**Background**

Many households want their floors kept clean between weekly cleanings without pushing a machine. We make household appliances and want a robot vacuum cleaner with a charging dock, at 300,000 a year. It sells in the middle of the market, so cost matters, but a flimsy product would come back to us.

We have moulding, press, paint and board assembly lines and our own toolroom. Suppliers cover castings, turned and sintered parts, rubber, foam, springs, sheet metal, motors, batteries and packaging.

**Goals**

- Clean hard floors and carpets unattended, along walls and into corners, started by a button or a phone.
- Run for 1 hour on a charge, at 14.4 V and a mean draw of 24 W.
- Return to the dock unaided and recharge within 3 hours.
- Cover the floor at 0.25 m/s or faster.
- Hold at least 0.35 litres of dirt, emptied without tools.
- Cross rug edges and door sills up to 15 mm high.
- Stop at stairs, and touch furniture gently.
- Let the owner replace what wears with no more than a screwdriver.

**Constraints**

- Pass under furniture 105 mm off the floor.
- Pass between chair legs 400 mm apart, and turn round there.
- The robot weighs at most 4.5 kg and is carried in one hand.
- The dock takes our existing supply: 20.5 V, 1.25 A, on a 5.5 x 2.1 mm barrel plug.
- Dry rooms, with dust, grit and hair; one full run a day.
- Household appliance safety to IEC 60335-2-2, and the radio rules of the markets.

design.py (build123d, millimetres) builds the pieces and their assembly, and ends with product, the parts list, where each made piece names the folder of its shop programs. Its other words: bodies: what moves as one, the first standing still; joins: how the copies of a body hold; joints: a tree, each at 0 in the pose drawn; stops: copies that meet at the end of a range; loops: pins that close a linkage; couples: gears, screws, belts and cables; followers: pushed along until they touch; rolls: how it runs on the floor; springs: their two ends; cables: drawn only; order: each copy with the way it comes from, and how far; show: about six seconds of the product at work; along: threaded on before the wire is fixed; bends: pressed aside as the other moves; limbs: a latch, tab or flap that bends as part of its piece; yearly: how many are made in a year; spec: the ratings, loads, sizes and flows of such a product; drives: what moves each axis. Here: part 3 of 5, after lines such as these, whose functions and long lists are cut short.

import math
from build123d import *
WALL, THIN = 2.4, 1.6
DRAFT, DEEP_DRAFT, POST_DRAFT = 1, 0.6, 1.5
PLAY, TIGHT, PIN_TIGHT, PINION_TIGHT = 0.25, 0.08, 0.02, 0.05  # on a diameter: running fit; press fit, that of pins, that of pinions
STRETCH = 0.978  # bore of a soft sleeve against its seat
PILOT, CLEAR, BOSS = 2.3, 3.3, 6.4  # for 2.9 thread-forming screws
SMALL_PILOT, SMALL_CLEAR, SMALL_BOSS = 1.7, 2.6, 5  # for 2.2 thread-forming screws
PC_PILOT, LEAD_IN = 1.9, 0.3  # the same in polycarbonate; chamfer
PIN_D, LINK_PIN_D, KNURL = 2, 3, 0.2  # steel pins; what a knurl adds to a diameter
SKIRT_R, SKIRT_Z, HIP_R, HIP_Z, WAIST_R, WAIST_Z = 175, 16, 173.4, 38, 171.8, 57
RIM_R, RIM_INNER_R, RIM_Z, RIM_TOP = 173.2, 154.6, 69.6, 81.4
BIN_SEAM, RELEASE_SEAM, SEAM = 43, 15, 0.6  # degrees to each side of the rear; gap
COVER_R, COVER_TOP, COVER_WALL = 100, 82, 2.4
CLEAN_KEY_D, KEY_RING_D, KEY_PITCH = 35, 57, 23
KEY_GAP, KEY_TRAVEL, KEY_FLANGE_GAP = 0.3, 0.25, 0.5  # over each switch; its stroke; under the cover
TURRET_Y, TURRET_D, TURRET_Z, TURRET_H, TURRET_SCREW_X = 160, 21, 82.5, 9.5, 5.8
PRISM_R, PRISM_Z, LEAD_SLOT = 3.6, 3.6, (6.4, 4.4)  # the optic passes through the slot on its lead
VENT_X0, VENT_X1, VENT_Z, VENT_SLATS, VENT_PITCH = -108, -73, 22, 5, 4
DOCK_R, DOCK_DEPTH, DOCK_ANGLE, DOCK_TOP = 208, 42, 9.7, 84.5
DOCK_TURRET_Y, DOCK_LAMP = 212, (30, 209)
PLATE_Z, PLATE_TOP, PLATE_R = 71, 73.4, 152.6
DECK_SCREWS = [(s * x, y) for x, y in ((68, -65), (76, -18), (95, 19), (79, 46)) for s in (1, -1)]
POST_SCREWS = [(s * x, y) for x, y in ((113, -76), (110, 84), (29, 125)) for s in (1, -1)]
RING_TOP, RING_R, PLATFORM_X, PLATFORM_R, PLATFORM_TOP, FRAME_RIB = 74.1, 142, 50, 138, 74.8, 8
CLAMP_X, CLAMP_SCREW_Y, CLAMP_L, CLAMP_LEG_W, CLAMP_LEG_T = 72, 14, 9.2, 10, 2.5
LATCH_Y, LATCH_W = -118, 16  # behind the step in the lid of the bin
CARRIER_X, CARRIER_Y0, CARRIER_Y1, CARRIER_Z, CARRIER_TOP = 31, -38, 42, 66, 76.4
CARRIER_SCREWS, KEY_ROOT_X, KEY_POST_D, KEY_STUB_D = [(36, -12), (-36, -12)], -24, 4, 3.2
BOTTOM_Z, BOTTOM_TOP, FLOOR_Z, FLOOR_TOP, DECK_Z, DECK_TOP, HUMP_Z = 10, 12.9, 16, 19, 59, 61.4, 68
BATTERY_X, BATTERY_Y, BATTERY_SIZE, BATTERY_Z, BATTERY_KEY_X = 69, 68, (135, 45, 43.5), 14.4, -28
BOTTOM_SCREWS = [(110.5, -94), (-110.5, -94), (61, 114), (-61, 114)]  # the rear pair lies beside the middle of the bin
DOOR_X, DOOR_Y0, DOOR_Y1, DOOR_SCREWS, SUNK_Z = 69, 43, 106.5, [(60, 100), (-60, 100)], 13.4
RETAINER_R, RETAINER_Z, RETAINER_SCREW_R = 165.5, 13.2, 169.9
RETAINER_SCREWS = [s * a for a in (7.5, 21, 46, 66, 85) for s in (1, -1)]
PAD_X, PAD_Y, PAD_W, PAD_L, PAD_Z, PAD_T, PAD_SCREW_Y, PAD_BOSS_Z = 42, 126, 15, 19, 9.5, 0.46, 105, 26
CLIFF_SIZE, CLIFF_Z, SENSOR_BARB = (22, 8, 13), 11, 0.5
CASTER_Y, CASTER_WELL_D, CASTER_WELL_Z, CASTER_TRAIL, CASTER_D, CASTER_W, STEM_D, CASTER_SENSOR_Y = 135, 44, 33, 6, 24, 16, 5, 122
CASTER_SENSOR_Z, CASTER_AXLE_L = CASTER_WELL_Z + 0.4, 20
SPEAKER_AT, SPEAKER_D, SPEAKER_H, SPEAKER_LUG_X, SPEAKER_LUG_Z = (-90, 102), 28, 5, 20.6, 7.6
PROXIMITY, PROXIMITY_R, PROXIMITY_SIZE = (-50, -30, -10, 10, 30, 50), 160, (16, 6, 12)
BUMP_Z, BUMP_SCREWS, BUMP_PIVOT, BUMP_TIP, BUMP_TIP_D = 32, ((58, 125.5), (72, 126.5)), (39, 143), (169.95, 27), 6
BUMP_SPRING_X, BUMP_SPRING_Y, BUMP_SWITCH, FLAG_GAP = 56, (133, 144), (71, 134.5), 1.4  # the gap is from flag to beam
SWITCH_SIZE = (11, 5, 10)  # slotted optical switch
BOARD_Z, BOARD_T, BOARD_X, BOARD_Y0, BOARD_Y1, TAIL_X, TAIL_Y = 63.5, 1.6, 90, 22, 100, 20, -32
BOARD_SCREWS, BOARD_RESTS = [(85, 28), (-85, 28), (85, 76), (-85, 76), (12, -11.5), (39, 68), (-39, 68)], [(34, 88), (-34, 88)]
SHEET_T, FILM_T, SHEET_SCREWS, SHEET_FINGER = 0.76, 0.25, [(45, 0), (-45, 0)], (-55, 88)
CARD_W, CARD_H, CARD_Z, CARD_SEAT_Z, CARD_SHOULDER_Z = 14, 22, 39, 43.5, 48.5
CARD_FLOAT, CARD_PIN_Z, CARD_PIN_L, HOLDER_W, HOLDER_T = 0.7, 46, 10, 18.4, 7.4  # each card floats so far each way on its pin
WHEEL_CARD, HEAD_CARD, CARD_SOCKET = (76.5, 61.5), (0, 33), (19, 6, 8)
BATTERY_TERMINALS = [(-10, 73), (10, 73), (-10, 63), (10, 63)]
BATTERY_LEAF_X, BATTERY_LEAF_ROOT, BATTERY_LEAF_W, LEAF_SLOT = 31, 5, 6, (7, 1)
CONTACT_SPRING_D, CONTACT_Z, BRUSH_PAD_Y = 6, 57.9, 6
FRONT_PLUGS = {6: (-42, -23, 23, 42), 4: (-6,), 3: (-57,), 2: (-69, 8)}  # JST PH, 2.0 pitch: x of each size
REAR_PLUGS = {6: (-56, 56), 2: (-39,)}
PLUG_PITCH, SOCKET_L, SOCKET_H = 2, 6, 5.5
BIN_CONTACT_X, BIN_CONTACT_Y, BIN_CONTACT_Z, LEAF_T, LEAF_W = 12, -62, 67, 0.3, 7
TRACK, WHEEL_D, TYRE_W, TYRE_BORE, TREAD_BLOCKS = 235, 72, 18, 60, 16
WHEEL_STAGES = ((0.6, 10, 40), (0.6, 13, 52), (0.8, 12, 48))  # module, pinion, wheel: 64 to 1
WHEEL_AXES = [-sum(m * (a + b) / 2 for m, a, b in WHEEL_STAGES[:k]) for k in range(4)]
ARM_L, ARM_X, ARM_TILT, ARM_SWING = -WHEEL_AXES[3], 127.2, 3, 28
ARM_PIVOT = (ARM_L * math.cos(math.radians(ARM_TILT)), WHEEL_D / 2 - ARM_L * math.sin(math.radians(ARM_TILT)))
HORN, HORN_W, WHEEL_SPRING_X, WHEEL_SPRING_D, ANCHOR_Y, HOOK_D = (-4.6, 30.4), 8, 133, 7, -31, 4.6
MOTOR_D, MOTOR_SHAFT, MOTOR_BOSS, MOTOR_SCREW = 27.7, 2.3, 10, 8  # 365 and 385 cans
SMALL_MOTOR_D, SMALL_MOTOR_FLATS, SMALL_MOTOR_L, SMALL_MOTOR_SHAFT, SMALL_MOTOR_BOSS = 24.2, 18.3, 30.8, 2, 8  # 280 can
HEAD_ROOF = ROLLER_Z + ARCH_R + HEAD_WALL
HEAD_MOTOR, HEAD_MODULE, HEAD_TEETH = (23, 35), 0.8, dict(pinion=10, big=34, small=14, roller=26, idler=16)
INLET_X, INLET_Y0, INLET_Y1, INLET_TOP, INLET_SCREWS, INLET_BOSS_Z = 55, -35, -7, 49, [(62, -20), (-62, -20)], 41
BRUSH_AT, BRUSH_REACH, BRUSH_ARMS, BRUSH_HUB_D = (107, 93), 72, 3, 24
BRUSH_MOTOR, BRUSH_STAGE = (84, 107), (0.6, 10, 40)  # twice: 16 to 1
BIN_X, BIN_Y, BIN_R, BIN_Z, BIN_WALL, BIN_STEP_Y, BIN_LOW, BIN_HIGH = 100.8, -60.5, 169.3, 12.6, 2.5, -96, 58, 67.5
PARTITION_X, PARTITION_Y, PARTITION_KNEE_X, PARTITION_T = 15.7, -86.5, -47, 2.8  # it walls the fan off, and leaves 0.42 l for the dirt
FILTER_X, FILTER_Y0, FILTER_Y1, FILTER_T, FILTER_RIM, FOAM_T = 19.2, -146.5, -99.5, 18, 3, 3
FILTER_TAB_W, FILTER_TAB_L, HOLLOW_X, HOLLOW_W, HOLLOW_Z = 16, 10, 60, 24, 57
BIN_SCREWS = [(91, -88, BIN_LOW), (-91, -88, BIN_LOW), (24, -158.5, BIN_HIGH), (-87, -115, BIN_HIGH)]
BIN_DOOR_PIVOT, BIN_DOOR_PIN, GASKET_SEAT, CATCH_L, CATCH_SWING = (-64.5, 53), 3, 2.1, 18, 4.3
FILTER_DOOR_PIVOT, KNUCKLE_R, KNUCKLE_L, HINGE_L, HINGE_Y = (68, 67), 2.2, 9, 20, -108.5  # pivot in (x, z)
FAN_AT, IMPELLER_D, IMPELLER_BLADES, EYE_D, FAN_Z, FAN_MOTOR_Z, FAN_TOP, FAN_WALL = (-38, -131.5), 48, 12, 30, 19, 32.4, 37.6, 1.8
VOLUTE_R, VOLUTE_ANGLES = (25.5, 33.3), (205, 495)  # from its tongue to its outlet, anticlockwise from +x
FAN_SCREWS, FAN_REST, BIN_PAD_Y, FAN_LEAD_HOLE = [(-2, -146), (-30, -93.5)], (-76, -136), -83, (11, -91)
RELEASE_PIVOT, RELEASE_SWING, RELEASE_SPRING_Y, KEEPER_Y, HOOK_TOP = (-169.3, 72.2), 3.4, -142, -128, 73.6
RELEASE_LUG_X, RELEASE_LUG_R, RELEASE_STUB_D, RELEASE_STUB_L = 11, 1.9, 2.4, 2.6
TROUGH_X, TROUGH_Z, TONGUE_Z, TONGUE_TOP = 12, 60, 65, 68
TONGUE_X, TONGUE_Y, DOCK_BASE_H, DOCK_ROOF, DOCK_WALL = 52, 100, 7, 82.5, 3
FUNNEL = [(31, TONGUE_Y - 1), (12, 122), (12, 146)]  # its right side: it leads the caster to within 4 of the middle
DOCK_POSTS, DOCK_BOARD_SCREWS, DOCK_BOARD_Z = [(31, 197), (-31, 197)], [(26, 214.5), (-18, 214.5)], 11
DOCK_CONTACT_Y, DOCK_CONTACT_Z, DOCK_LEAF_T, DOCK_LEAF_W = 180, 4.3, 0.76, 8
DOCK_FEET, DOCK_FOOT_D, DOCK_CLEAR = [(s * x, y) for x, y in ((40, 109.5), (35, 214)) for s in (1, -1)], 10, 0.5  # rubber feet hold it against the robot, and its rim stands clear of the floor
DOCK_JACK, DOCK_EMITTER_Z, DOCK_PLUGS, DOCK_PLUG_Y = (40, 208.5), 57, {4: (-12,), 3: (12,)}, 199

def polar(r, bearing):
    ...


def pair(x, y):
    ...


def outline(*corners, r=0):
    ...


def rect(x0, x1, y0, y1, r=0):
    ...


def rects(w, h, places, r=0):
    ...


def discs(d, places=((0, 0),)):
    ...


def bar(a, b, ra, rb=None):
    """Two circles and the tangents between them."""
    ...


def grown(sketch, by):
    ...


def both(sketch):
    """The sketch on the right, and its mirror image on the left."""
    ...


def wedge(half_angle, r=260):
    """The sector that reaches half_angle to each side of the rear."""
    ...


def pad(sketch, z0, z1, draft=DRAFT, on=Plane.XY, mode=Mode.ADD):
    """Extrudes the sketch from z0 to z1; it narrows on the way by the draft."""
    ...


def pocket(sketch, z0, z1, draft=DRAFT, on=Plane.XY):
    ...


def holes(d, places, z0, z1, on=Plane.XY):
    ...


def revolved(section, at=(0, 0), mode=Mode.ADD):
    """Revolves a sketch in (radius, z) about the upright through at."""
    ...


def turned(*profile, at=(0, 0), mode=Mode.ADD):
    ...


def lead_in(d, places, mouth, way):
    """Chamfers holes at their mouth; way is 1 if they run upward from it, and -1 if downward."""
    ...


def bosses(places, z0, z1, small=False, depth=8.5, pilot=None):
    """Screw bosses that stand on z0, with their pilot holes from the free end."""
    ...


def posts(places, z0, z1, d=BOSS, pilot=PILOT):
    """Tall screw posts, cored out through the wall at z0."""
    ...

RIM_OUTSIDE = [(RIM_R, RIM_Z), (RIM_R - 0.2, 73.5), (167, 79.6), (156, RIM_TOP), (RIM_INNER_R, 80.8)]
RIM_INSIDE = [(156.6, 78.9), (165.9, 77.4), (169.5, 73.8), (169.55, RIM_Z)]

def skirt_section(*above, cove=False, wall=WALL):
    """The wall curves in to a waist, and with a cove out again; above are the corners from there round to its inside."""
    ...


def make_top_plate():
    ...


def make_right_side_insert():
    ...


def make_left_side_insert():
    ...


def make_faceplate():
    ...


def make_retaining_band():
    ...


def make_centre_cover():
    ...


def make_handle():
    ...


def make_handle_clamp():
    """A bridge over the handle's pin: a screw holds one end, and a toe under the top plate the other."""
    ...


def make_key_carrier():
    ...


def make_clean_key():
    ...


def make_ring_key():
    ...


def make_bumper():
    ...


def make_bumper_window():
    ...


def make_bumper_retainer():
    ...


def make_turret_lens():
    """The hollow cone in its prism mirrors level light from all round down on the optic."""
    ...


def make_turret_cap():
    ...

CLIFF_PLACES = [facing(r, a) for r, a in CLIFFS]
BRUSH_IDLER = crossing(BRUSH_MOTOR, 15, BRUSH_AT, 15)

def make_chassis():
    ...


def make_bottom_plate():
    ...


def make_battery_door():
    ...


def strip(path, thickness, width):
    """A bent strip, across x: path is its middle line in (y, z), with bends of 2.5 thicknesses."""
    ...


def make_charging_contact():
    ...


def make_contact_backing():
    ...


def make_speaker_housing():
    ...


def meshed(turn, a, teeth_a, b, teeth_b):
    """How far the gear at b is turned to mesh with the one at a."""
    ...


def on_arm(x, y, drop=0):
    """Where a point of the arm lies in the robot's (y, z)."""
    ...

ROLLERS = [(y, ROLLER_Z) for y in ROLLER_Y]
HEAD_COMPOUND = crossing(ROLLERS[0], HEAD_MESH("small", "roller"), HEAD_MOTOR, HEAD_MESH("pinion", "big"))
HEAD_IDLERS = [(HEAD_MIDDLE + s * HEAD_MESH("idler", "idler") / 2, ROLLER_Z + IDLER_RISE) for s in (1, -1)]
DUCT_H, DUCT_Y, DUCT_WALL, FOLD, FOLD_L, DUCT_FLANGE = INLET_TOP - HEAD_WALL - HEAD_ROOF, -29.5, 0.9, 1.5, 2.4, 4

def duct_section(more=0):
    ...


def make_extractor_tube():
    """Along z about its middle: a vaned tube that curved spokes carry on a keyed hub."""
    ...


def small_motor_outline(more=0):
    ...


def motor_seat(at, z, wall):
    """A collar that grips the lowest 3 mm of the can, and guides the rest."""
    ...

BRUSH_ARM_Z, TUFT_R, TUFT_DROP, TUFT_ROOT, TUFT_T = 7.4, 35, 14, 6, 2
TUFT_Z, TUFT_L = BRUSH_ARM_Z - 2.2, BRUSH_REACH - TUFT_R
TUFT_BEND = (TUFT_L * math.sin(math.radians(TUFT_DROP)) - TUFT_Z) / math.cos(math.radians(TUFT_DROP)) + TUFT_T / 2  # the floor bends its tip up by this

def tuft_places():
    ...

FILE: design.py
def make_side_brush_arms():
    z = BRUSH_ARM_Z
    with BuildPart() as arms:
        pad(discs(17) - discs(9.8 * STRETCH), z - 1.6, z + 1.6, 0)
        with PolarLocations(0, BRUSH_ARMS):
            pad(outline((7, z - 1.6), (23, z - 1.6), (TUFT_R + 4.5, z - 5.4), (TUFT_R + 5.4, z - 1.7), (23, z + 1.6), (7, z + 1.6)), -2, 2, 0, Plane.YZ)
        add([place * make_bristle_tuft(0) for place in tuft_places()], mode=Mode.SUBTRACT)
    return arms.part


def make_bristle_tuft(bend=TUFT_BEND):
    """It is straight when free, and is drawn as it lies on the floor."""
    free = [(TUFT_ROOT + (TUFT_L - TUFT_ROOT) * u, bend * u**2 * (3 - u) / 2) for u in (0, 1 / 3, 2 / 3, 1)]
    with BuildPart() as tuft:
        for stretch in ([(0, 0), free[0]], free):
            for z, lift in stretch:
                with BuildSketch(Plane((0, -lift, z))):
                    Ellipse(1.1 + 2.3 * z / TUFT_L, TUFT_T / 2)
            loft()
    return tuft.part


# ======== Bin

BIN_FLOOR = BIN_Z + BIN_WALL
SCROLL_MOUTH = (-92, -71)  # x of the fan's outlet
FILTER_W, FILTER_H, FILTER_Y = FILTER_Y1 - FILTER_Y0, BIN_HIGH - BIN_FLOOR, (FILTER_Y0 + FILTER_Y1) / 2
FAN_MOTOR_TOP, FAN_FLOOR = FAN_MOTOR_Z + SMALL_MOTOR_L, FAN_Z + FAN_WALL


def bin_outline(less=0):
    return rect(-BIN_X + less, BIN_X - less, -200, BIN_Y - less) & discs(2 * (BIN_R - less))


def exhaust_window():
    return rect(*SCROLL_MOUTH, FAN_FLOOR, FAN_TOP - FAN_WALL, 1)


def make_bin_base():
    rim, low_rim, (dy, dz) = BIN_HIGH - BIN_WALL, BIN_LOW - BIN_WALL, BIN_DOOR_PIVOT
    with BuildPart() as base:
        pad(bin_outline(), rim, BIN_Z, DEEP_DRAFT)
        pocket(bin_outline(BIN_WALL), rim, BIN_FLOOR, DEEP_DRAFT)
        pocket(rect(-BIN_X + BIN_WALL + 0.1, BIN_X - BIN_WALL - 0.1, BIN_Y - 4, 0), rim, BIN_FLOOR, DEEP_DRAFT)
        # partition, with the filter's window and guides
        fan_room = outline((PARTITION_X, PARTITION_Y), (PARTITION_KNEE_X, PARTITION_Y), (PARTITION_KNEE_X - 90, PARTITION_Y - 90), (PARTITION_X, PARTITION_Y - 90))
        pad((grown(fan_room, PARTITION_T / 2) - grown(fan_room, -PARTITION_T / 2)) & bin_outline(1.2), BIN_FLOOR, rim, DEEP_DRAFT)
        pocket(rect(PARTITION_X - 3, PARTITION_X + 3, FILTER_Y0 + FILTER_RIM, FILTER_Y1 - FILTER_RIM), rim, BIN_FLOOR + FILTER_RIM, DEEP_DRAFT)
        back = FILTER_X + FILTER_T
        guides = rects(2, 7.2, [(back + 1, y) for y in (FILTER_Y0 + 1.4, FILTER_Y1 - 1.4)]) + rects(back - PARTITION_X, 2, [((back + PARTITION_X) / 2 + 0.6, y) for y in (FILTER_Y0 - 1.2, FILTER_Y1 + 1.2)])
        pad(guides, BIN_FLOOR, 30)
        pocket(rect(-110, 110, BIN_STEP_Y - BIN_WALL + 0.05, 0), rim, low_rim, DEEP_DRAFT)
        pad(rect(-BIN_X + 1.2, BIN_X - 1.2, dy - 3, dy - 1.2), BIN_FLOOR, BIN_FLOOR + 3, 0)  # the door shuts on this sill and these jambs
        pad(both(rect(BIN_X - BIN_WALL - 3.4, BIN_X - 1.2, dy - 3.6, dy - 1.2)), BIN_FLOOR, dz - 4, DEEP_DRAFT)
        pocket(rect(-CATCH_L, 4, dy + 0.1, dy + 1.2) + rect(3, 4.1, dy + 0.1, 0), BIN_Z, BIN_FLOOR, 0)  # a tongue in the floor keeps it shut
        pad(outline((dy + 1.2, BIN_FLOOR), (dy + 1.2, BIN_FLOOR + 0.3), (dy + 2.2, BIN_FLOOR + 1.3), (dy + 2.5, BIN_FLOOR + 1.3), (BIN_Y - 0.2, BIN_FLOOR)), -3, 3, 0, Plane.YZ)
        pocket(bar((dy, dz), (dy, 70), BIN_DOOR_PIN / 2 + PLAY / 2), -110, 110, 0, Plane.YZ)
        for x, y, top in BIN_SCREWS:
            posts([(x, y)], BIN_Z, top - BIN_WALL, SMALL_BOSS + 1, PC_PILOT)
        bosses(FAN_SCREWS, BIN_FLOOR, FAN_Z, small=True, depth=5, pilot=PC_PILOT)
        pad(rects(10, 2, [FAN_REST]), BIN_FLOOR, FAN_Z)
        pocket(exhaust_window(), 135, 180, 0, Plane.XZ)
    return base.part


def vent_slots():
    return [rect(VENT_X0, VENT_X1, z, z + 2.2, 1) for z in (VENT_Z + k * VENT_PITCH for k in range(VENT_SLATS))]


RELEASE_TROUGH = rect(-TROUGH_X, TROUGH_X, -160.5, LATCH_Y + 6, 2)
FAN_HOOD = rect(FAN_AT[0] - 11, FAN_AT[0] + 11, FAN_AT[1] - 3, FAN_AT[1] + 14, 2)
FILTER_HOLLOW = rect(FILTER_X + FILTER_T + 1.8, HOLLOW_X, FILTER_Y - HOLLOW_W / 2, FILTER_Y + HOLLOW_W / 2, 2)


def make_bin_top():
    under, (py, pz), (fx, fz), (mx, my) = BIN_HIGH - BIN_WALL, RELEASE_PIVOT, FILTER_DOOR_PIVOT, FAN_AT
    with BuildPart() as top:
        revolved(skirt_section((WAIST_R - 0.2, RIM_Z - 0.4), (WAIST_R - 2.25, RIM_Z - 0.4)))
        pad(wedge(BIN_SEAM), SKIRT_Z - 1, RIM_Z, DEEP_DRAFT, mode=Mode.INTERSECT)
        pad(rect(-BIN_X, BIN_X, -200, BIN_STEP_Y) & discs(2 * (WAIST_R - 1)), under, BIN_HIGH, 0)
        pad(rect(-BIN_X, BIN_X, BIN_STEP_Y - BIN_WALL + 0.2, BIN_STEP_Y + 0.2), under, BIN_LOW - BIN_WALL, DEEP_DRAFT)
        pad(rect(-BIN_X, BIN_X, BIN_STEP_Y - 0.5, BIN_Y), BIN_LOW - BIN_WALL, BIN_LOW, 0)
        (dy, dz), half = BIN_DOOR_PIVOT, BIN_X - BIN_WALL - 0.4  # lip over the door, bevelled to let it open
        pad(outline((dy + 1.2, BIN_LOW - BIN_WALL), (dy + 1.2, dz + 1.3), (dy + 1.8, dz + 1.3), (dy + 2.3, BIN_LOW - BIN_WALL)), -half, half, 0, Plane.YZ)
        pocket(rect(-INLET_X - DUCT_FLANGE - 1, INLET_X + DUCT_FLANGE + 1, dy + 2.35, 0), BIN_LOW, BIN_LOW - BIN_WALL)  # the open door's gasket lies here
        # the release lies in a trough, on a spring, under the head of a screw; it turns on two stubs at the rear edge
        pad(grown(RELEASE_TROUGH, 2), under, TROUGH_Z - 2)
        pocket(RELEASE_TROUGH, BIN_HIGH, TROUGH_Z)
        pad(discs(9, [(0, RELEASE_SPRING_Y)]) - discs(6.4, [(0, RELEASE_SPRING_Y)]), TROUGH_Z, TROUGH_Z + 1.2, 0)
        bosses([(0, KEEPER_Y)], TROUGH_Z, TONGUE_TOP, small=True, depth=7.5)
        pad(rect(-6, 6, LATCH_Y, LATCH_Y + 2), TROUGH_Z, TONGUE_Z - (LATCH_Y + 2 - py) * math.sin(math.radians(RELEASE_SWING)) - 0.02, 0)
        lug = bar((py + 0.3, under), (py, pz), RELEASE_LUG_R + 0.3, RELEASE_LUG_R) & rect(-200, 0, under + 1, 80)
        for side in (1, -1):
            pad(lug, side * (RELEASE_LUG_X - 4), side * RELEASE_LUG_X, 0, Plane.YZ)
            pad(discs(RELEASE_STUB_D, [RELEASE_PIVOT]), side * RELEASE_LUG_X, side * (RELEASE_LUG_X + RELEASE_STUB_L), 0, Plane.YZ)
        # hinge of the filter door, the filter's slot, and a hollow for the finger under its tab
        pad(discs(2 * KNUCKLE_R, [FILTER_DOOR_PIVOT]), -BIN_STEP_Y, -BIN_STEP_Y + HINGE_L + 1.5, 0, Plane.XZ)
        pad(rects(2 * KNUCKLE_R + 4, KNUCKLE_L + 2.2, [(fx, HINGE_Y - 0.4)]), under, under - 1.8, 0)
        pocket(rect(-110, 110, BIN_STEP_Y, 0), BIN_LOW, RIM_Z, -DEEP_DRAFT)
        pocket(rects(2 * KNUCKLE_R + 0.4, KNUCKLE_L + 0.4, [(fx, HINGE_Y)]), 71, fz - KNUCKLE_R - 0.2, 0)
        holes(PIN_D - PIN_TIGHT, [FILTER_DOOR_PIVOT], -BIN_STEP_Y, -BIN_STEP_Y + HINGE_L, Plane.XZ)
        pad(grown(FILTER_HOLLOW, 1.8), under, HOLLOW_Z - 2)
        pocket(FILTER_HOLLOW, BIN_HIGH, HOLLOW_Z)
        pocket(rect(FILTER_X - 2.6, FILTER_X + FILTER_T, FILTER_Y0 - 0.2, FILTER_Y1 + 0.2), under, BIN_HIGH, 0)
        pocket(rects(6, FILTER_TAB_W + 0.6, [(FILTER_X + FILTER_T, FILTER_Y)]), BIN_HIGH - 2.2, BIN_HIGH, 0)
        # the fan's leads run inside, from holes under the contact pads to a hood over the motor's tabs; a stud keeps the motor in its seat
        pad(grown(FAN_HOOD, THIN), BIN_HIGH, RIM_Z - 0.9, 0)
        pocket(FAN_HOOD, under, RIM_Z - 0.9 - THIN, 0)
        pad(rects(8, THIN, [(mx, my - 6.5)]), under, FAN_MOTOR_TOP + 0.2, 0)
        pocket(rects(8.2, 22.2, pair(BIN_CONTACT_X, BIN_PAD_Y)), BIN_LOW, BIN_LOW - PAD_T, 0)
        holes(4, pair(*FAN_LEAD_HOLE), 50, BIN_LOW)
        holes(SMALL_CLEAR, BIN_SCREWS, 50, BIN_HIGH)
        for slot in vent_slots():
            pocket(slot, 125, 180, 0, Plane.XZ)
    return top.part


def make_bin_door():
    """About its hinge; y is up and z points to the rear."""
    half, low, mouth = BIN_X - BIN_WALL - 0.9, BIN_FLOOR + 0.3 - BIN_DOOR_PIVOT[1], HEAD_ROOF + DUCT_H / 2 - BIN_DOOR_PIVOT[1]
    with BuildPart() as door:
        pad(rect(-half, half, low, 2.1, 0.8), -1.1, 1.1, 0)
        pad(duct_section(DUCT_FLANGE).moved(Pos(0, mouth)), -1.1, -GASKET_SEAT, 0)
        pocket(duct_section(FOLD - DUCT_WALL).moved(Pos(0, mouth)), -4, 2, 0)
        for side in (1, -1):
            pad(discs(BIN_DOOR_PIN), side * (half - 4), side * (BIN_X - 0.3), 0, Plane.YZ)
    return door.part


def make_filter_door():
    """About the middle of its hinge; it covers the filter and the finger hollow."""
    tip, half, under, middle = FILTER_X - 4.4 - FILTER_DOOR_PIVOT[0], KNUCKLE_L / 2, BIN_HIGH - FILTER_DOOR_PIVOT[1], FILTER_Y - HINGE_Y
    with BuildPart() as door:
        pad(rect(tip, -3.5, middle - FILTER_W / 2 - 2, middle + FILTER_W / 2 + 2, 1.5) + rect(-5, 0, -half, half) + rects(6, KNUCKLE_L, [(tip, FILTER_Y1 - KNUCKLE_L / 2 - HINGE_Y)], 1), under, under + THIN, 0)
        pad(discs(2 * KNUCKLE_R), -half, half, 0, Plane.XZ)
        holes(PIN_D + PLAY, [(0, 0)], -half, half, Plane.XZ)
    return door.part


def make_mouth_gasket():
    with BuildPart() as gasket:
        pad(duct_section(DUCT_FLANGE) - duct_section(FOLD - DUCT_WALL), 0, FOAM_T, 0)
    return gasket.part


def release_slots():
    """They take the stubs of the bin, and are open to the front."""
    with BuildPart(mode=Mode.PRIVATE) as slots:
        for side in (1, -1):
            pad(bar(RELEASE_PIVOT, (0, RELEASE_PIVOT[1]), (RELEASE_STUB_D + PLAY) / 2), side * RELEASE_LUG_X, side * (RELEASE_LUG_X + RELEASE_STUB_L + 0.3), 0, Plane.YZ)
    return slots.part


def make_bin_release():
    """Its pivot lies at the rear edge, so that the whole button presses the hook down."""
    (py, pz), foot, cheek = RELEASE_PIVOT, RIM_Z + 0.3, RELEASE_LUG_X + 0.3
    with BuildPart() as release:
        turned((RIM_R, foot), *RIM_OUTSIDE[1:], (RIM_INNER_R - 0.2, foot))
        pad(wedge(RELEASE_SEAM - 0.1), RIM_Z, 83, mode=Mode.INTERSECT)
        with BuildPart(mode=Mode.SUBTRACT):
            turned(*RIM_INSIDE, (156.4, RIM_Z))
            pad(wedge(RELEASE_SEAM - 0.9), RIM_Z, 83, mode=Mode.INTERSECT)
        with BuildPart():  # cheeks beside the lugs of the bin
            pad(both(rect(cheek, cheek + 4.2, -172, py + 1.8)), 80, foot, -DEEP_DRAFT)
            turned((150, RIM_Z), (RIM_R - 1, RIM_Z), (171.8, 73), (166.5, 78.5), (150, 80), mode=Mode.INTERSECT)
        pocket(bar((py, 60), (py, pz), RELEASE_LUG_R + 0.4, RELEASE_LUG_R + 0.25), -cheek, cheek, 0, Plane.YZ)
        pad(rect(-LATCH_W / 2, LATCH_W / 2, -156.2, -153.6), foot, TONGUE_TOP, 0)
        pad(rect(-LATCH_W / 2, LATCH_W / 2, -156.2, LATCH_Y + 2), TONGUE_TOP, TONGUE_Z)
        lean = math.tan(math.radians(6))  # the hook's face leans a little, to ease it out; its front is the lead-in
        hook = outline((LATCH_Y - 0.1 - (PLATE_Z - TONGUE_TOP) * lean, TONGUE_TOP), (LATCH_Y - 0.1 + (HOOK_TOP - PLATE_Z) * lean, HOOK_TOP), (LATCH_Y + 1, HOOK_TOP), (LATCH_Y + 4, PLATE_Z - 1), (LATCH_Y + 4, TONGUE_TOP))
        pad(hook, -LATCH_W / 2, LATCH_W / 2, 0, Plane.YZ)
        pad(discs(4.4, [(0, RELEASE_SPRING_Y)]), TONGUE_Z, TONGUE_Z - 1.2, 0)
        pocket(bar((0, KEEPER_Y), (0, KEEPER_Y + 0.6), SMALL_BOSS / 2 + 0.3), TONGUE_Z, TONGUE_TOP, 0)
        add(release_slots(), mode=Mode.SUBTRACT)
    return release.part


def scroll_outline(more=0):
    """The volute widens evenly from its tongue, and leaves straight for the rear wall."""
    (r0, r1), (a0, a1) = VOLUTE_R, VOLUTE_ANGLES
    spiral = [Vector(FAN_AT) + Vector(r0 + (r1 - r0) * k / 4 + more, 0).rotate(Axis.Z, a0 + (a1 - a0) * k / 4) for k in range(5)]
    way = Vector(0, 80).rotate(Axis.Z, a1)
    with BuildSketch(mode=Mode.PRIVATE) as scroll:
        with BuildLine():
            ThreePointArc(*spiral[:3])
            ThreePointArc(*spiral[2:])
            Line(spiral[4], spiral[0])
        make_face()
        inner, outer = spiral[0] + Vector(-more, 0).rotate(Axis.Z, a0) + Vector(-more, 0).rotate(Axis.Z, a1), spiral[4]
        add(outline(*[tuple(p)[:2] for p in (Vector(FAN_AT), outer, outer + way, inner + way, inner)]))
    return scroll.sketch


def fan_outline():
    return scroll_outline(FAN_WALL) & discs(2 * (BIN_R - BIN_WALL - 0.7))


def fan_lugs():
    return Sketch() + [bar(at, FAN_AT, 3.4) for at in FAN_SCREWS]


def make_fan_housing():
    roof = FAN_TOP - FAN_WALL
    with BuildPart() as housing:
        pad(fan_outline(), FAN_FLOOR, FAN_TOP, DEEP_DRAFT)
        pad(fan_lugs(), FAN_FLOOR, FAN_FLOOR + FAN_WALL, 0)
        pocket(scroll_outline(), FAN_FLOOR, roof, DEEP_DRAFT)
        pad(small_motor_outline(4.2).moved(Pos(*FAN_AT)), roof, FAN_MOTOR_Z - 2)  # the motor stands in a cup, so that its tabs stay under the lid
        motor_seat(FAN_AT, FAN_MOTOR_Z, 1.9)
        holes(SMALL_MOTOR_BOSS + 0.1, [FAN_AT], FAN_FLOOR, FAN_MOTOR_Z)
        holes(SMALL_CLEAR, FAN_SCREWS, FAN_FLOOR, FAN_FLOOR + 2)
    return housing.part

def make_fan_inlet_plate():
    with BuildPart() as plate:
        pad(fan_outline() + fan_lugs(), FAN_Z, FAN_FLOOR, 0)
        holes(EYE_D, [FAN_AT], FAN_Z, FAN_FLOOR)
        holes(SMALL_CLEAR, FAN_SCREWS, FAN_Z, FAN_FLOOR)
    return plate.part


def make_impeller():
    """From the motor's face toward the inlet; its back is dished round the motor's cup."""
    r, back, tips = IMPELLER_D / 2, FAN_MOTOR_Z - FAN_TOP + FAN_WALL + 0.6, FAN_MOTOR_Z - FAN_FLOOR - 0.5
    dish = [(0, 2.6), (14.8, 2.6), (15.6, back)]
    with BuildPart() as impeller:
        with BuildSketch(mode=Mode.PRIVATE) as blades:  # curved backward
            with PolarLocations(0, IMPELLER_BLADES):
                SlotArc(Edge.make_three_point_arc((EYE_D / 2, 0), (19.2, 3.6), (21.2, 9.2)), 1.5)
        pad(blades.sketch, back + 1.4, tips)
        turned((0, back), *dish, mode=Mode.SUBTRACT)
        turned(*dish, (r, back), (r, back + 1.4), (16.9, back + 1.4), (16, 4), (4, 4), (2.6, 5.5), (2.5, 10), (0, 10))
        holes(SMALL_MOTOR_SHAFT - PIN_TIGHT, [(0, 0)], 0, 11)
        lead_in(SMALL_MOTOR_SHAFT, [(0, 0)], 2.6, 1)
    return impeller.part


def filter_outline(less=0):
    return rect(-FILTER_W / 2 + less, FILTER_W / 2 - less, less, FILTER_H - less, 0.8)


def make_filter_frame():
    """It stands on its lower edge; z runs from its gasket toward the dirt."""
    with BuildPart() as frame:
        pad(filter_outline(), 0, FILTER_T, DEEP_DRAFT)
        pocket(filter_outline(FILTER_RIM), 0, FILTER_T - 1.4, DEEP_DRAFT)
        pocket(filter_outline(FILTER_RIM + 1.2) - rects(2, 2 * FILTER_H, pair(FILTER_W / 7, 0)), FILTER_T - 1.4, FILTER_T, 0)
        pad(rects(FILTER_TAB_W, 2, [(0, FILTER_H - 1.2)]), FILTER_T, FILTER_T + FILTER_TAB_L, DEEP_DRAFT)  # pull tab
    return frame.part


def make_filter_gasket():
    with BuildPart() as gasket:
        pad(filter_outline() - filter_outline(FILTER_RIM), 0, FOAM_T, 0)
    return gasket.part


def make_bin_contact_pad():
    with BuildPart() as contact:
        pad(rects(8, 22, [(0, 0)], 0.5), 0, PAD_T, 0)
    return contact.part


BIN_LEAF_PATH = [(y, z + LEAF_T / 2) for y, z in ((4, 0), (-6, 0), (-21, BIN_LOW - BIN_CONTACT_Z - 0.15), (-30, BIN_LOW - BIN_CONTACT_Z + 5.5))]  # its tail leads the bin in


def make_bin_contact_spring():
    with BuildPart() as leaf:
        strip(BIN_LEAF_PATH, LEAF_T, LEAF_W)
        holes(SMALL_CLEAR, [(0, 0)], -1, 1)
    return leaf.part


# ======== Dock


def dock_outline(less=0):
    with BuildSketch(mode=Mode.PRIVATE) as s:
        SlotArc(Edge.make_three_point_arc(*[polar(DOCK_R, a) for a in (-DOCK_ANGLE, 0, DOCK_ANGLE)]), DOCK_DEPTH - 2 * less)
    return s.sketch


def make_dock_base():
    plan = rect(-TONGUE_X, TONGUE_X, TONGUE_Y, 205, 9) + dock_outline(-2)
    plan -= outline(*FUNNEL, *[(-x, y) for x, y in FUNNEL[::-1]])
    under, leaf_top = DOCK_BASE_H - 2, DOCK_CONTACT_Z + DOCK_LEAF_T
    with BuildPart() as base:
        pad(plan, DOCK_CLEAR, DOCK_BASE_H)
        pocket(grown(plan, -DOCK_WALL), DOCK_CLEAR, under + 0.06)
        pad(rect(-TONGUE_X + 1, TONGUE_X - 1, 188, 190) + both(rect(29, 31, 106, 189) + rect(14, 16, 147, 189)) + rects(60, 2, [(0, y) for y in (158, 172)]), under + 0.06, DOCK_CLEAR)
        pocket(rects(DOCK_LEAF_W + 0.8, 23, pair(PAD_X, PAD_Y + 1.5)), 0, DOCK_BASE_H, 0)
        pad(discs(SMALL_BOSS + 1, pair(PAD_X, DOCK_CONTACT_Y)), DOCK_BASE_H, 11.6)
        holes(SMALL_PILOT, pair(PAD_X, DOCK_CONTACT_Y), leaf_top, 11.6)
        pad((dock_outline(DOCK_WALL - 0.6) - dock_outline(DOCK_WALL + 1)) - rect(DOCK_JACK[0] + 5, 70, 195, 219), DOCK_BASE_H, DOCK_BASE_H + 2, 0)
        holes(CLEAR, DOCK_POSTS, 0, DOCK_BASE_H)
        bosses(DOCK_BOARD_SCREWS, DOCK_BASE_H, DOCK_BOARD_Z, small=True, depth=5.2)
        holes(5, [(0, 196)], 0, DOCK_BASE_H)
        pocket(rect(-33, 33, 183, 187.5) + rect(-8, 8, 187, 191), 0, 3, 0)  # way for the wires
    return base.part


def dock_emitter_window():
    return rects(26.2, 10.2, [(0, DOCK_EMITTER_Z)], 4)


def dock_plug_window():
    """Its plan, and from where to where it reaches."""
    return rect(DOCK_JACK[0] + 8, 70, DOCK_JACK[1] - 5.2, DOCK_JACK[1] + 5.2), DOCK_BASE_H, DOCK_BOARD_Z + BOARD_T + 11.4


def make_dock_tower():
    with BuildPart() as tower:
        pad(dock_outline(-0.8), DOCK_BASE_H, DOCK_TOP, DEEP_DRAFT)
        pocket(dock_outline(DOCK_WALL - 0.8), DOCK_BASE_H, DOCK_ROOF - DOCK_WALL, DEEP_DRAFT)
        pocket(dock_outline(2), DOCK_TOP, DOCK_ROOF, 0)
        posts(DOCK_POSTS, DOCK_ROOF, DOCK_BASE_H, BOSS + 1.6)
        holes(18, [(0, DOCK_TURRET_Y)], DOCK_ROOF, DOCK_ROOF - DOCK_WALL)
        holes(5, [DOCK_LAMP], DOCK_ROOF, DOCK_ROOF - DOCK_WALL)
        pocket(*dock_plug_window(), DEEP_DRAFT)
        pocket(dock_emitter_window(), -180, -195, 0, Plane.XZ)
    return tower.part


def make_dock_top():
    with BuildPart() as top:
        pad(dock_outline(2.15), DOCK_ROOF, DOCK_TOP + 0.2, 0)
        holes(SMALL_CLEAR, pair(TURRET_SCREW_X, DOCK_TURRET_Y), DOCK_ROOF, DOCK_TOP + 1)
        holes(3.1, [DOCK_LAMP], DOCK_ROOF, DOCK_TOP + 1)
        pocket(rects(*LEAD_SLOT, [(0, DOCK_TURRET_Y - 5)], 0.5), DOCK_ROOF, DOCK_TOP + 1, 0)
    return top.part


DOCK_LEAF_PATH = [(y - DOCK_CONTACT_Y, z - DOCK_CONTACT_Z + DOCK_LEAF_T / 2) for y, z in ((186, DOCK_CONTACT_Z), (PAD_Y + 11, DOCK_CONTACT_Z), (PAD_Y, PAD_Z - DOCK_LEAF_T + 0.15), (PAD_Y - 8.5, DOCK_CONTACT_Z))]


def make_dock_contact():
    with BuildPart() as leaf:
        strip(DOCK_LEAF_PATH, DOCK_LEAF_T, DOCK_LEAF_W)
        holes(SMALL_CLEAR, [(0, 0)], -1, 1)
    return leaf.part


# ======== Boards, sheets and springs

BOARD_HOLES = [p for p in DECK_SCREWS if p[1] > BOARD_Y0]
BOARD_CORNERS = [(TAIL_X, TAIL_Y), (TAIL_X, BOARD_Y0), (BOARD_X, BOARD_Y0), (BOARD_X, 96), (93, 99), (93, 118), (76, 118), (76, BOARD_Y1), (-BOARD_X + 12, BOARD_Y1), (-BOARD_X, BOARD_Y1 - 12), (-BOARD_X, BOARD_Y0), (-TAIL_X, BOARD_Y0), (-TAIL_X, TAIL_Y)]
BRUSH_SPRINGS = [(BRUSH_MOTOR[0], BRUSH_MOTOR[1] + s * BRUSH_PAD_Y) for s in (1, -1)]
DOCK_BOARD = [(-42, 203), (-25, 203), (-25, DOCK_PLUG_Y), (25, DOCK_PLUG_Y), (25, 203), (50, 203), (50, 213), (36, 221.5), (-36, 221.5), (-42, 219)]
DOCK_LEAD_Y, SMALL_TAB_R, TAB_HOLE = 202.5, 8, 2.5
JACK_L, JACK_HOLE, JACK_LEGS = 14.4, 1.6, [(0.7, 0), (6.7, 0), (3.7, 4.7)]  # DC jack PJ-102AH: centre pin, sleeve and switch
JACK_PINS = [(DOCK_JACK[0] + x, DOCK_JACK[1] + y) for x, y in JACK_LEGS]
LEAF_SLOTS = [(math.copysign(BATTERY_LEAF_X - 0.15, x), y) for x, y in BATTERY_TERMINALS]
SHEET_HOLES = {SMALL_CLEAR: SHEET_SCREWS, 4: BOARD_RESTS, 6.2: BOARD_SCREWS + CARRIER_SCREWS, 7.5: BOARD_HOLES}


def make_main_board():
    with BuildPart() as board:
        pad(outline(*BOARD_CORNERS, r=1), 0, BOARD_T, 0)
        holes(2.7, BOARD_SCREWS, 0, BOARD_T)
        holes(7.6, BOARD_HOLES, 0, BOARD_T)
        with BuildSketch():  # for the legs of the battery contacts
            with Locations(*LEAF_SLOTS):
                SlotOverall(*LEAF_SLOT, rotation=90)
        extrude(amount=BOARD_T, mode=Mode.SUBTRACT)
    return board.part


def make_module_card():
    half, wide, seat = CARD_W / 2, HOLDER_W / 2, CARD_SHOULDER_Z - CARD_Z  # the shoulders take the push of the socket, and the pin its pull
    right = [(half, 0), (half, seat), (wide, seat), (wide, seat + 4.5), (half, seat + 4.5), (half, CARD_H - 0.8), (half - 0.8, CARD_H)]
    with BuildPart() as card:
        pad(outline(*right, *[(-x, y) for x, y in right[::-1]]), 0, BOARD_T, 0)
        holes(PIN_D + 2 * CARD_FLOAT, [(0, CARD_PIN_Z - CARD_Z)], 0, BOARD_T)
    return card.part


def make_brush_motor_board():
    with BuildPart() as board:
        pad(discs(24), 0, BOARD_T, 0)
        holes(TAB_HOLE, pair(SMALL_TAB_R, 0), 0, BOARD_T)
    return board.part


def make_dock_board():
    with BuildPart() as board:
        pad(outline(*DOCK_BOARD, r=1), 0, BOARD_T, 0)
        holes(2.7, DOCK_BOARD_SCREWS, 0, BOARD_T)
        holes(JACK_HOLE, JACK_PINS, 0, BOARD_T)
    return board.part


def shield_outline():
    """It stays 15 from the radio's antenna, at the right front corner of the board."""
    return outline((50, -43), (50, 12), (91, 12), (91, 40), (70, 40), (70, 78), (41, 78), (41, 100), (-91, 100), (-91, 12), (-50, 12), (-50, -43), r=2)


def shield_windows():
    return rects(2 * BATTERY_LEAF_X + 5, 24, [(0, BATTERY_Y)], 2) + rects(22, 9, [HEAD_CARD], 1) + rects(8, 20, pair(*WHEEL_CARD)[1:], 1)


def make_shield_sheet():
    with BuildPart() as sheet:
        pad(shield_outline() - shield_windows(), 0, SHEET_T, 0)
        for d, places in SHEET_HOLES.items():
            holes(d, places, 0, SHEET_T)
    return sheet.part


def make_lower_film():
    with BuildPart() as film:
        pad(rect(-68, 68, 22, 77, 2) - rects(86, 40, [(0, BATTERY_Y + 8)], 5) - rects(22, 9, [HEAD_CARD], 1), 0, FILM_T, 0)
    return film.part


def make_upper_film():
    with BuildPart() as film:
        pad(outline((-BOARD_X, 56), (BOARD_X, 56), (BOARD_X, BOARD_Y1 - 18), (-BOARD_X, BOARD_Y1 - 18), r=3), 0, FILM_T, 0)
    return film.part


BATTERY_LEAF_L = BATTERY_LEAF_X - BATTERY_LEAF_ROOT / 2 - BATTERY_TERMINALS[1][0]  # from the middle of its root to the terminal
BATTERY_LEAF_DROP = CONTACT_Z - BOARD_Z + LEAF_T - 0.15
BATTERY_LEAF_PATH = [(y, z + LEAF_T / 2) for y, z in ((-BATTERY_LEAF_ROOT / 2, 3), (-BATTERY_LEAF_ROOT / 2, 0), (BATTERY_LEAF_ROOT / 2, 0), (BATTERY_LEAF_L, BATTERY_LEAF_DROP), (BATTERY_LEAF_L + 3, BATTERY_LEAF_DROP + 1.6))]


def make_battery_contact():
    """A leaf of about 2 milliohms; its leg is soldered through the board, and its root bears on the board."""
    with BuildPart() as leaf:
        strip(BATTERY_LEAF_PATH, LEAF_T, BATTERY_LEAF_W)
    return leaf.part


def coil(d, wire, length):
    with BuildPart() as spring:
        pad(discs(d) - discs(d - 2 * wire), 0, length, 0)
    return spring.part


HOOK_AT, ANCHOR_Z = on_arm(*HORN), 63.8
SPRING_ENDS = (ANCHOR_Y + HOOK_D / 2 + 0.25, HOOK_AT[0] - HOOK_D / 2 - 0.25)  # its hooks go round the posts, and are drawn up to them
WHEEL_SPRING = (WHEEL_SPRING_D, 0.8, SPRING_ENDS[1] - SPRING_ENDS[0])  # outer diameter, wire, fitted length
BUMP_SPRING = (5, 0.45, BUMP_SPRING_Y[1] - BUMP_SPRING_Y[0])
RELEASE_SPRING = (6, 0.3, TONGUE_Z - TROUGH_Z)
CONTACT_SPRING = (CONTACT_SPRING_D, 0.5, BOARD_Z - CONTACT_Z)


def make_wheel_spring():
    return coil(*WHEEL_SPRING)


def make_bump_spring():
    return coil(*BUMP_SPRING)


def make_release_spring():
    return coil(*RELEASE_SPRING)


def make_contact_spring():
    return coil(*CONTACT_SPRING)


# ======== Bought parts


def screw(d, length, head_d, head_h, point):
    with BuildPart() as part:
        turned((0, -length), (d / 2 * (0.2 if point else 0.76), -length), (d / 2, -length + (0.8 * d if point else 0.3)), (d / 2, 0), (head_d / 2, 0), (head_d / 2, 0.5 * head_h), (0.33 * head_d, head_h), (0, head_h))
        pocket(rects(0.5 * head_d, 0.12 * head_d, [Location(), Rot(0, 0, 90)]), head_h, 0.4 * head_h, 0)
    return part.part


def tapping_screw(d, length):
    return screw(d, length, *{2.9: (5.5, 2.4), 2.2: (4.2, 1.8)}[d], True)


def knurl(d, z0, z1, count=8):
    pad(outline(*[polar(d / 2 + (KNURL / 2 if k % 2 else -0.1), 180 * k / count) for k in range(2 * count)]), z0, z1, 0)


def pin(d, length, knurled=0):
    """It is knurled from z = 0 up to that length."""
    with BuildPart() as part:
        turned((0, 0), (d / 2 - 0.2, 0), (d / 2, 0.2), (d / 2, length - 0.2), (d / 2 - 0.2, length), (0, length))
        if knurled:
            knurl(d, 0.3, knurled)
    return part.part


def ring(inner, outer, length):
    with BuildPart() as part:
        pad(discs(outer) - discs(inner), 0, length, 0)
    return part.part


def motor_can(section, length, boss, shaft, tabs_at, tabs, threads):
    """The front face lies on z = 0, and the can behind it."""
    with BuildPart() as motor:
        pad(section, 0, -length + 5.5, 0)
        pad(grown(section, -0.5), -length + 5.5, -length, 0)
        pad(discs(boss), 0, 2, 0)
        pad(rects(0.4, 2.4, pair(tabs_at, 0)), -length, -length - tabs, 0)
        holes(shaft + 0.04, [(0, 0)], 2, -length)
        if threads:
            holes(2.5, pair(MOTOR_SCREW, 0), 0, -3.5)
    return motor.part


def motor_shaft(d, behind, ahead, *knurls):
    with BuildPart() as shaft:
        turned((0, -behind), (d / 2, -behind), (d / 2, ahead - 0.2), (d / 2 - 0.2, ahead), (0, ahead))
        for span in knurls:
            knurl(d, *span)
    return shaft.part


WHEEL_MOTOR_L, HEAD_MOTOR_L, TAB_R = 32.6, 37.8, 9.1


def make_encoder_board():
    with BuildPart() as board:
        pad(discs(23) - discs(4) - rects(0.44, 2.44, pair(TAB_R, 0)), 0, -1.6, 0)
        pad(rects(3, 2.4, [(0, 4.2), (0, -4.2)]), -1.6, -2.6, 0)  # Hall sensors
    return board.part


def make_optical_switch():
    """Slotted, standing on z = 0 with the slot along y."""
    w, t, h = SWITCH_SIZE
    with BuildPart() as switch:
        pad(rects(w, t, [(0, 0)]), 0, h, 0)
        pocket(rects(4.6, t, [(0, 0)]), 3, h, 0)
        pad(both(outline((0, 1), (t / 2, 1), (t / 2 + 0.1, 2.4), (0, 2.4))), -1.5, 1.5, 0, Plane.YZ)  # barbs
    return switch.part


def hooks(x, catch, root):
    """A springy hook at each end of a sensor's housing, with its barb at x."""
    pocket(rects(0.8, 20, pair(x - 1.4, 0)), root, -5, 0)
    pad(both(outline((x - 1, root), (x - 1, catch - 1.8), (x - 0.2, catch - 1.8), (x + SENSOR_BARB, catch - 0.3), (x + SENSOR_BARB, catch), (x, catch), (x, root))), -1.5, 1.5, 0, Plane.XZ)


def make_cliff_sensor():
    w, t, h = CLIFF_SIZE
    with BuildPart() as sensor:
        pad(rects(w, t, [(0, 0)], 1), 0, h, 0)
        pad(rects(w + 2, t + 2, [(0, 0)], 1.5), h, h + 1.5, 0)
        pocket(rects(7, t - 2.4, pair(4.5, 0), 1), 0, 0.8, 0)  # the lenses of emitter and detector
        pocket(rects(2.8, t, pair(w / 2, 0)), 0, h - 0.5, 0)
        hooks(w / 2, FLOOR_Z - CLIFF_Z, h - 0.5)
    return sensor.part


def make_proximity_sensor():
    w, t, h = PROXIMITY_SIZE
    with BuildPart() as sensor:
        pad(rects(w, t, [(0, 0)]), 0, h, 0)
        holes(4.6, pair(3.2, 7.5), -t / 2, -t / 2 + 1, Plane.XZ)
        pocket(rects(2.8, t, pair(w / 2, 0)), 0, 6, 0)
        hooks(w / 2, -2, 6)
    return sensor.part


def make_turret_optic():
    with BuildPart() as optic:
        pad(rects(5, 4, [(0, 0)], 0.5), 0, 2, 0)
        pad(discs(3.6), 2, PRISM_Z - 0.2, 8)
    return optic.part


def make_dock_emitter():
    with BuildPart() as emitter:
        pad(rects(26, 10, [(0, 0)], 4), 0, 8, 0)
    return emitter.part


def make_speaker():
    with BuildPart() as speaker:
        turned((0, 1), (SPEAKER_D / 2 - 2, 0.6), (SPEAKER_D / 2 - 2, 0), (SPEAKER_D / 2, 0), (SPEAKER_D / 2, 1.4), (11, 3.2), (6.75, 3.2), (6.75, SPEAKER_H), (0, SPEAKER_H))
    return speaker.part


def make_battery():
    w, t, h = BATTERY_SIZE
    with BuildPart() as battery:
        pad(rects(w, t, [(0, 0)], 4), 0, h, 0)
        pocket(rects(8, 8, [(x, y - BATTERY_Y) for x, y in BATTERY_TERMINALS]), h, h - 0.4, 0)
        pocket(rects(10, 16, pair(w / 2 - 5, 0)), 0, 3, 0)  # finger holds
        pocket(rects(4, 6, [(BATTERY_KEY_X, t / 2)]), 0, h, 0)  # keyway
    return battery.part


def make_battery_terminal():
    with BuildPart() as terminal:
        pad(rects(8, 8, [(0, 0)]), -0.4, 0, 0)
    return terminal.part


def make_filter_pleats():
    edge, count = FILTER_RIM + 0.2, 22
    w, h = FILTER_W - 2 * edge, FILTER_H - 2 * edge
    line = [(-w / 2 + w * k / count, 0.4 + (FILTER_T - 2.6) * (k % 2)) for k in range(count + 1)]
    with BuildPart() as pleats:
        pad(outline(*line, *[(x, z + 0.8) for x, z in line[::-1]]), -edge, -edge - h, 0, Plane.XZ)
    return pleats.part


def socket_width(ways):
    return PLUG_PITCH * ways + 3.9


def socket(ways):
    """JST PH, side entry: its mouth lies on y = 0 and faces +y."""
    w = socket_width(ways)
    with BuildPart() as part:
        pad(rect(-w / 2, w / 2, -SOCKET_L, 0), 0, SOCKET_H, 0)
        pocket(rect(-w / 2 + 1, w / 2 - 1, -4.5, 0), 0.7, 4.5, 0)
        pocket(rect(-1, 1, -4.5, 0), 4.5, SOCKET_H, 0)  # key
    return part.part


def plug(ways):
    w = socket_width(ways)
    with BuildPart() as part:
        pad(rect(-w / 2 + 1 - PIN_TIGHT, w / 2 - 1 + PIN_TIGHT, -4.5, 0), 0.7, 4.5, 0)
        pad(rect(-w / 2 + 0.6, w / 2 - 0.6, 0, 2.4), 0.4, 4.9, 0)
        pad(rect(-0.9, 0.9, -4, 0), 4.5, 5.2, 0)
    return part.part


def make_card_socket():
    """It hangs under the board, along x."""
    w, t, h = CARD_SOCKET
    with BuildPart() as part:
        pad(rects(w, t, [(0, 0)]), 0, -h, 0)
        pocket(rects(CARD_W + 0.4, BOARD_T + 0.1, [(0, 0)]), -h, -2, 0)
        pocket(rects(CARD_W + 2.4, BOARD_T + 2.1, [(0, 0)]), -h, 1.4 - h, 36)  # its mouth leads the card in from 1 to any side
    return part.part


def make_tact_switch():
    with BuildPart() as body:
        pad(rects(6, 6, [(0, 0)]), 0, 3.5, 0)
        pad(rects(9, 0.7, [(0, 2.25), (0, -2.25)]), 0, 0.3, 0)
        holes(3.7, [(0, 0)], 3.5, 2.7 - KEY_TRAVEL)
    return body.part


def make_tact_plunger():
    with BuildPart() as plunger:
        pad(discs(3.5), 2.7, 5, 0)
    return plunger.part


def make_dock_socket():
    """For a 5.5 x 2.1 barrel plug, which comes from +x."""
    with BuildPart() as part:
        pad(rect(0, JACK_L, -4.5, 4.5), 0, 11, 0)
        holes(5.6, [(0, 6.5)], JACK_L - 9.7, JACK_L, Plane.YZ)
        pad(rects(0.4, 1, JACK_LEGS[:2]), 0, -3, 0)
        pad(rects(1, 0.4, JACK_LEGS[2:]), 4, -3, 0)
    return part.part


def make_shield_finger():
    """It hangs under the board, and is drawn a little into the sheet."""
    h, t = BOARD_Z - DECK_TOP - SHEET_T + 0.15, 0.1
    with BuildPart() as finger:
        strip([(-1.7, -t / 2), (1.7, -t / 2), (1.7, -0.65), (-0.8, t / 2 - h), (-1.7, 0.5 - h)], t, 1.5)
    return finger.part


def make_dock_plug():
    with BuildPart() as part:
        turned((0, -9.5), (2.75, -9.5), (2.75, 0), (4.5, 0), (4.5, 14), (2.6, 24), (0, 24))
    return part.part


def make_dock_foot():
    with BuildPart() as foot:
        pad(discs(DOCK_FOOT_D), DOCK_CONTACT_Z + DOCK_LEAF_T, 0, 10)
    return foot.part


def make_dock_lamp():
    with BuildPart() as lamp:
        turned((0, 0), (1.9, 0), (1.9, 1), (1.5, 1), (1.5, 3.66), (1.25, 4.5), (0.7, 5), (0, 5.16))
        pad(rects(0.5, 0.5, pair(1.25, 0)), 0, -4, 0)
    return lamp.part


def make_dirt_sensor():
    with BuildPart() as part:
        pad(discs(15), 0, 0.3, 0)
        pad(discs(10), 0.3, 0.6, 0)
    return part.part


# ======== Places

SIDES = {"right": 1, "left": -1}
ALONG_X, FLIP, UPRIGHT = Plane.YZ.location, Rot(180, 0, 0), Rot(90, 0, 0)
BOARD_TOP = BOARD_Z + BOARD_T
ARMS = [Pos(s * ARM_X, *ARM_PIVOT) * ALONG_X * Rot(0, 0, -ARM_TILT) * (FLIP if s < 0 else Location()) for s in SIDES.values()]
WHEEL_TURNS = [0]
for stage, (_, small, big) in enumerate(WHEEL_STAGES):
    WHEEL_TURNS.append(meshed(WHEEL_TURNS[-1], (WHEEL_AXES[stage], 0), small, (WHEEL_AXES[stage + 1], 0), big))
WHEEL_GEARS = [[arm * Pos(x, 0) * Rot(0, 0, turn) for arm in ARMS] for x, turn in zip(WHEEL_AXES, WHEEL_TURNS)]
WHEELS = [place * Pos(0, 0, TRACK / 2 - ARM_X) for place in WHEEL_GEARS[3]]
HEAD_TRAIN = [(HEAD_MOTOR, "pinion", "pinion"), (HEAD_COMPOUND, "big", "small"), (ROLLERS[0], "roller", "roller"), *[(at, "idler", "idler") for at in HEAD_IDLERS], (ROLLERS[1], "roller", "roller")]
HEAD_TURNS = [0]
for (a, _, drives), (b, driven, _) in zip(HEAD_TRAIN, HEAD_TRAIN[1:]):
    HEAD_TURNS.append(meshed(HEAD_TURNS[-1], a, HEAD_TEETH[drives], b, HEAD_TEETH[driven]))
ROLLER_TURNS = (HEAD_TURNS[2], HEAD_TURNS[5])
BRUSH_TURNS = [0, meshed(0, BRUSH_MOTOR, BRUSH_STAGE[1], BRUSH_IDLER, BRUSH_STAGE[2])]
BRUSH_TURNS.append(meshed(BRUSH_TURNS[1], BRUSH_IDLER, BRUSH_STAGE[1], BRUSH_AT, BRUSH_STAGE[2]) + 360 / BRUSH_STAGE[2])
BRUSH = Pos(*BRUSH_AT) * Rot(0, 0, BRUSH_TURNS[2] % 60 + 60)
FILTER = Pos(FILTER_X, FILTER_Y, BIN_FLOOR) * Rot(0, 0, 90) * Rot(90 - DEEP_DRAFT, 0, 0)  # it leans with the partition
FILTER_WAY = [round(-math.sin(math.radians(DEEP_DRAFT)), 4), 0, 1]
FILTER_HINGE = Pos(FILTER_DOOR_PIVOT[0], HINGE_Y, FILTER_DOOR_PIVOT[1])
TURRETS = [Pos(0, TURRET_Y, TURRET_Z), Pos(0, DOCK_TURRET_Y, DOCK_TOP + 0.2)]
KEYS = [(0, k * KEY_PITCH) for k in (0, 1, -1)]
REARWARD = Rot(0, 0, 180)
PLUGS = {ways: [*[Pos(x, BOARD_Y1, BOARD_TOP) for x in xs], *[Pos(x, BOARD_Y0, BOARD_TOP) * REARWARD for x in REAR_PLUGS.get(ways, ())],
                *[Pos(x, DOCK_PLUG_Y, DOCK_BOARD_Z + BOARD_T) * REARWARD for x in DOCK_PLUGS.get(ways, ())]] for ways, xs in FRONT_PLUGS.items()}
BATTERY_LEAVES = [Pos(x + math.copysign(BATTERY_LEAF_L, x), y, BOARD_Z - LEAF_T) * Rot(0, 0, math.copysign(90, x)) for x, y in BATTERY_TERMINALS]
LEVER_Z, BUMP_SPRING_Z, DUCT_Z = BUMP_Z + 5.4, BUMP_Z + 5, HEAD_ROOF + DUCT_H / 2
JACK, LAMP_Z = Pos(*DOCK_JACK, DOCK_BOARD_Z + BOARD_T), DOCK_TOP - 4.6


def down(places, z):
    """Screws that go in from above."""
    return [Pos(*p[:2], z) for p in places]


def up(places, z):
    """Screws that go in from below."""
    return [Pos(*p[:2], z) * FLIP for p in places]


def rightward(x, at, turn=0):
    return Pos(x, *at) * ALONG_X * Rot(0, 0, turn)


def leftward(x, at, turn=0):
    return rightward(x, at, turn) * FLIP


def downward(at, z, turn=0):
    return Pos(*at, z) * Rot(0, 0, turn) * FLIP


def copies(piece, places):
    return [place * piece for place in places]


if __name__ == "__main__":
    screw_95, screw_11, small_8, small_6 = tapping_screw(2.9, 9.5), tapping_screw(2.9, 11), tapping_screw(2.2, 8), tapping_screw(2.2, 6)
    motor_screw, optical_switch, cliff_sensor, tube = screw(2.5, 4, 5, 2.1, False), make_optical_switch(), make_cliff_sensor(), make_extractor_tube()
    small_motor = motor_can(small_motor_outline(), SMALL_MOTOR_L, SMALL_MOTOR_BOSS, SMALL_MOTOR_SHAFT, SMALL_TAB_R, 3.5, False)
    washer_screw, track_sensor = screw(2.2, 6.5, 8, 1.6, True), make_proximity_sensor()
    small_shaft, (front, rear) = motor_shaft(SMALL_MOTOR_SHAFT, SMALL_MOTOR_L, 10, (3, 9.6)), zip(ROLLERS, ROLLER_TURNS)
    assembly = Compound(children=[
        Location() * make_chassis(),  # Chassis-1
        Location() * make_top_plate(),  # Top plate-1
        *copies(screw_95, down(DECK_SCREWS + POST_SCREWS[:4], PLATE_TOP) + down(POST_SCREWS[4:], PLATFORM_TOP)),  # Top plate screw
        Location() * make_right_side_insert(),  # Right side insert-1
        Location() * make_left_side_insert(),  # Left side insert-1
        Location() * make_faceplate(),  # Faceplate-1
        Location() * make_retaining_band(),  # Retaining band-1
        Location() * make_centre_cover(),  # Centre cover-1
        Location() * make_handle(),  # Handle-1
        *copies(make_handle_clamp(), down(pair(CLAMP_X, CLAMP_SCREW_Y), PLATE_TOP)),  # Handle clamp
        *copies(screw_95, down(pair(CLAMP_X, CLAMP_SCREW_Y), PLATE_TOP + WALL)),  # Handle screw
        Location() * make_key_carrier(),  # Key carrier-1
        *copies(small_8, down(CARRIER_SCREWS, CARRIER_Z + 2)),  # Key carrier screw
        Pos(0, 0, COVER_TOP - 2) * make_clean_key(),  # Clean key-1
        *copies(make_ring_key(), [Pos(0, 0, COVER_TOP - 2) * Rot(0, 0, a) for a in (0, 180)]),  # Ring key
        Location() * make_bumper(),  # Bumper-1
        Location() * make_bumper_window(),  # Bumper window-1
        Location() * make_bumper_retainer(),  # Bumper retainer-1
        *copies(small_8, up([polar(RETAINER_SCREW_R, a) for a in RETAINER_SCREWS], 15.2)),  # Retainer screw
        *copies(make_turret_lens(), TURRETS),  # Turret lens
        *copies(make_turret_cap(), [t * Pos(0, 0, TURRET_H - 2.5) for t in TURRETS]),  # Turret cap
        TURRETS[0] * make_turret_optic(),  # Infrared receiver-1
        *copies(small_8, up(pair(TURRET_SCREW_X, TURRET_Y), 79.3)),  # Turret screw
        Location() * make_bottom_plate(),  # Bottom plate-1
        *copies(screw_11, up(BOTTOM_SCREWS, SUNK_Z)),  # Bottom plate screw
        Location() * make_battery_door(),  # Battery door-1
        *copies(screw_11, up(DOOR_SCREWS, SUNK_Z)),  # Battery door screw
        Pos(0, BATTERY_Y, BATTERY_Z) * make_battery(),  # Battery-1
        *copies(make_battery_terminal(), down(BATTERY_TERMINALS, CONTACT_Z)),  # Battery terminal
        *copies(make_charging_contact(), down(pair(PAD_X, PAD_Y), PAD_Z)),  # Charging contact
        *copies(make_contact_backing(), down(pair(PAD_X, PAD_Y), PAD_Z)),  # Contact backing
        *copies(screw_95, down(pair(PAD_X, PAD_SCREW_Y), PAD_BOSS_Z + WALL)),  # Backing screw
        *copies(cliff_sensor, [place * Pos(0, 0, CLIFF_Z) for place in CLIFF_PLACES]),  # Cliff sensor
        Pos(0, CASTER_SENSOR_Y, CASTER_SENSOR_Z) * cliff_sensor,  # Caster sensor-1
        Pos(*SPEAKER_AT, FLOOR_TOP) * make_speaker(),  # Speaker-1
        Pos(*SPEAKER_AT, FLOOR_TOP) * make_speaker_housing(),  # Speaker housing-1
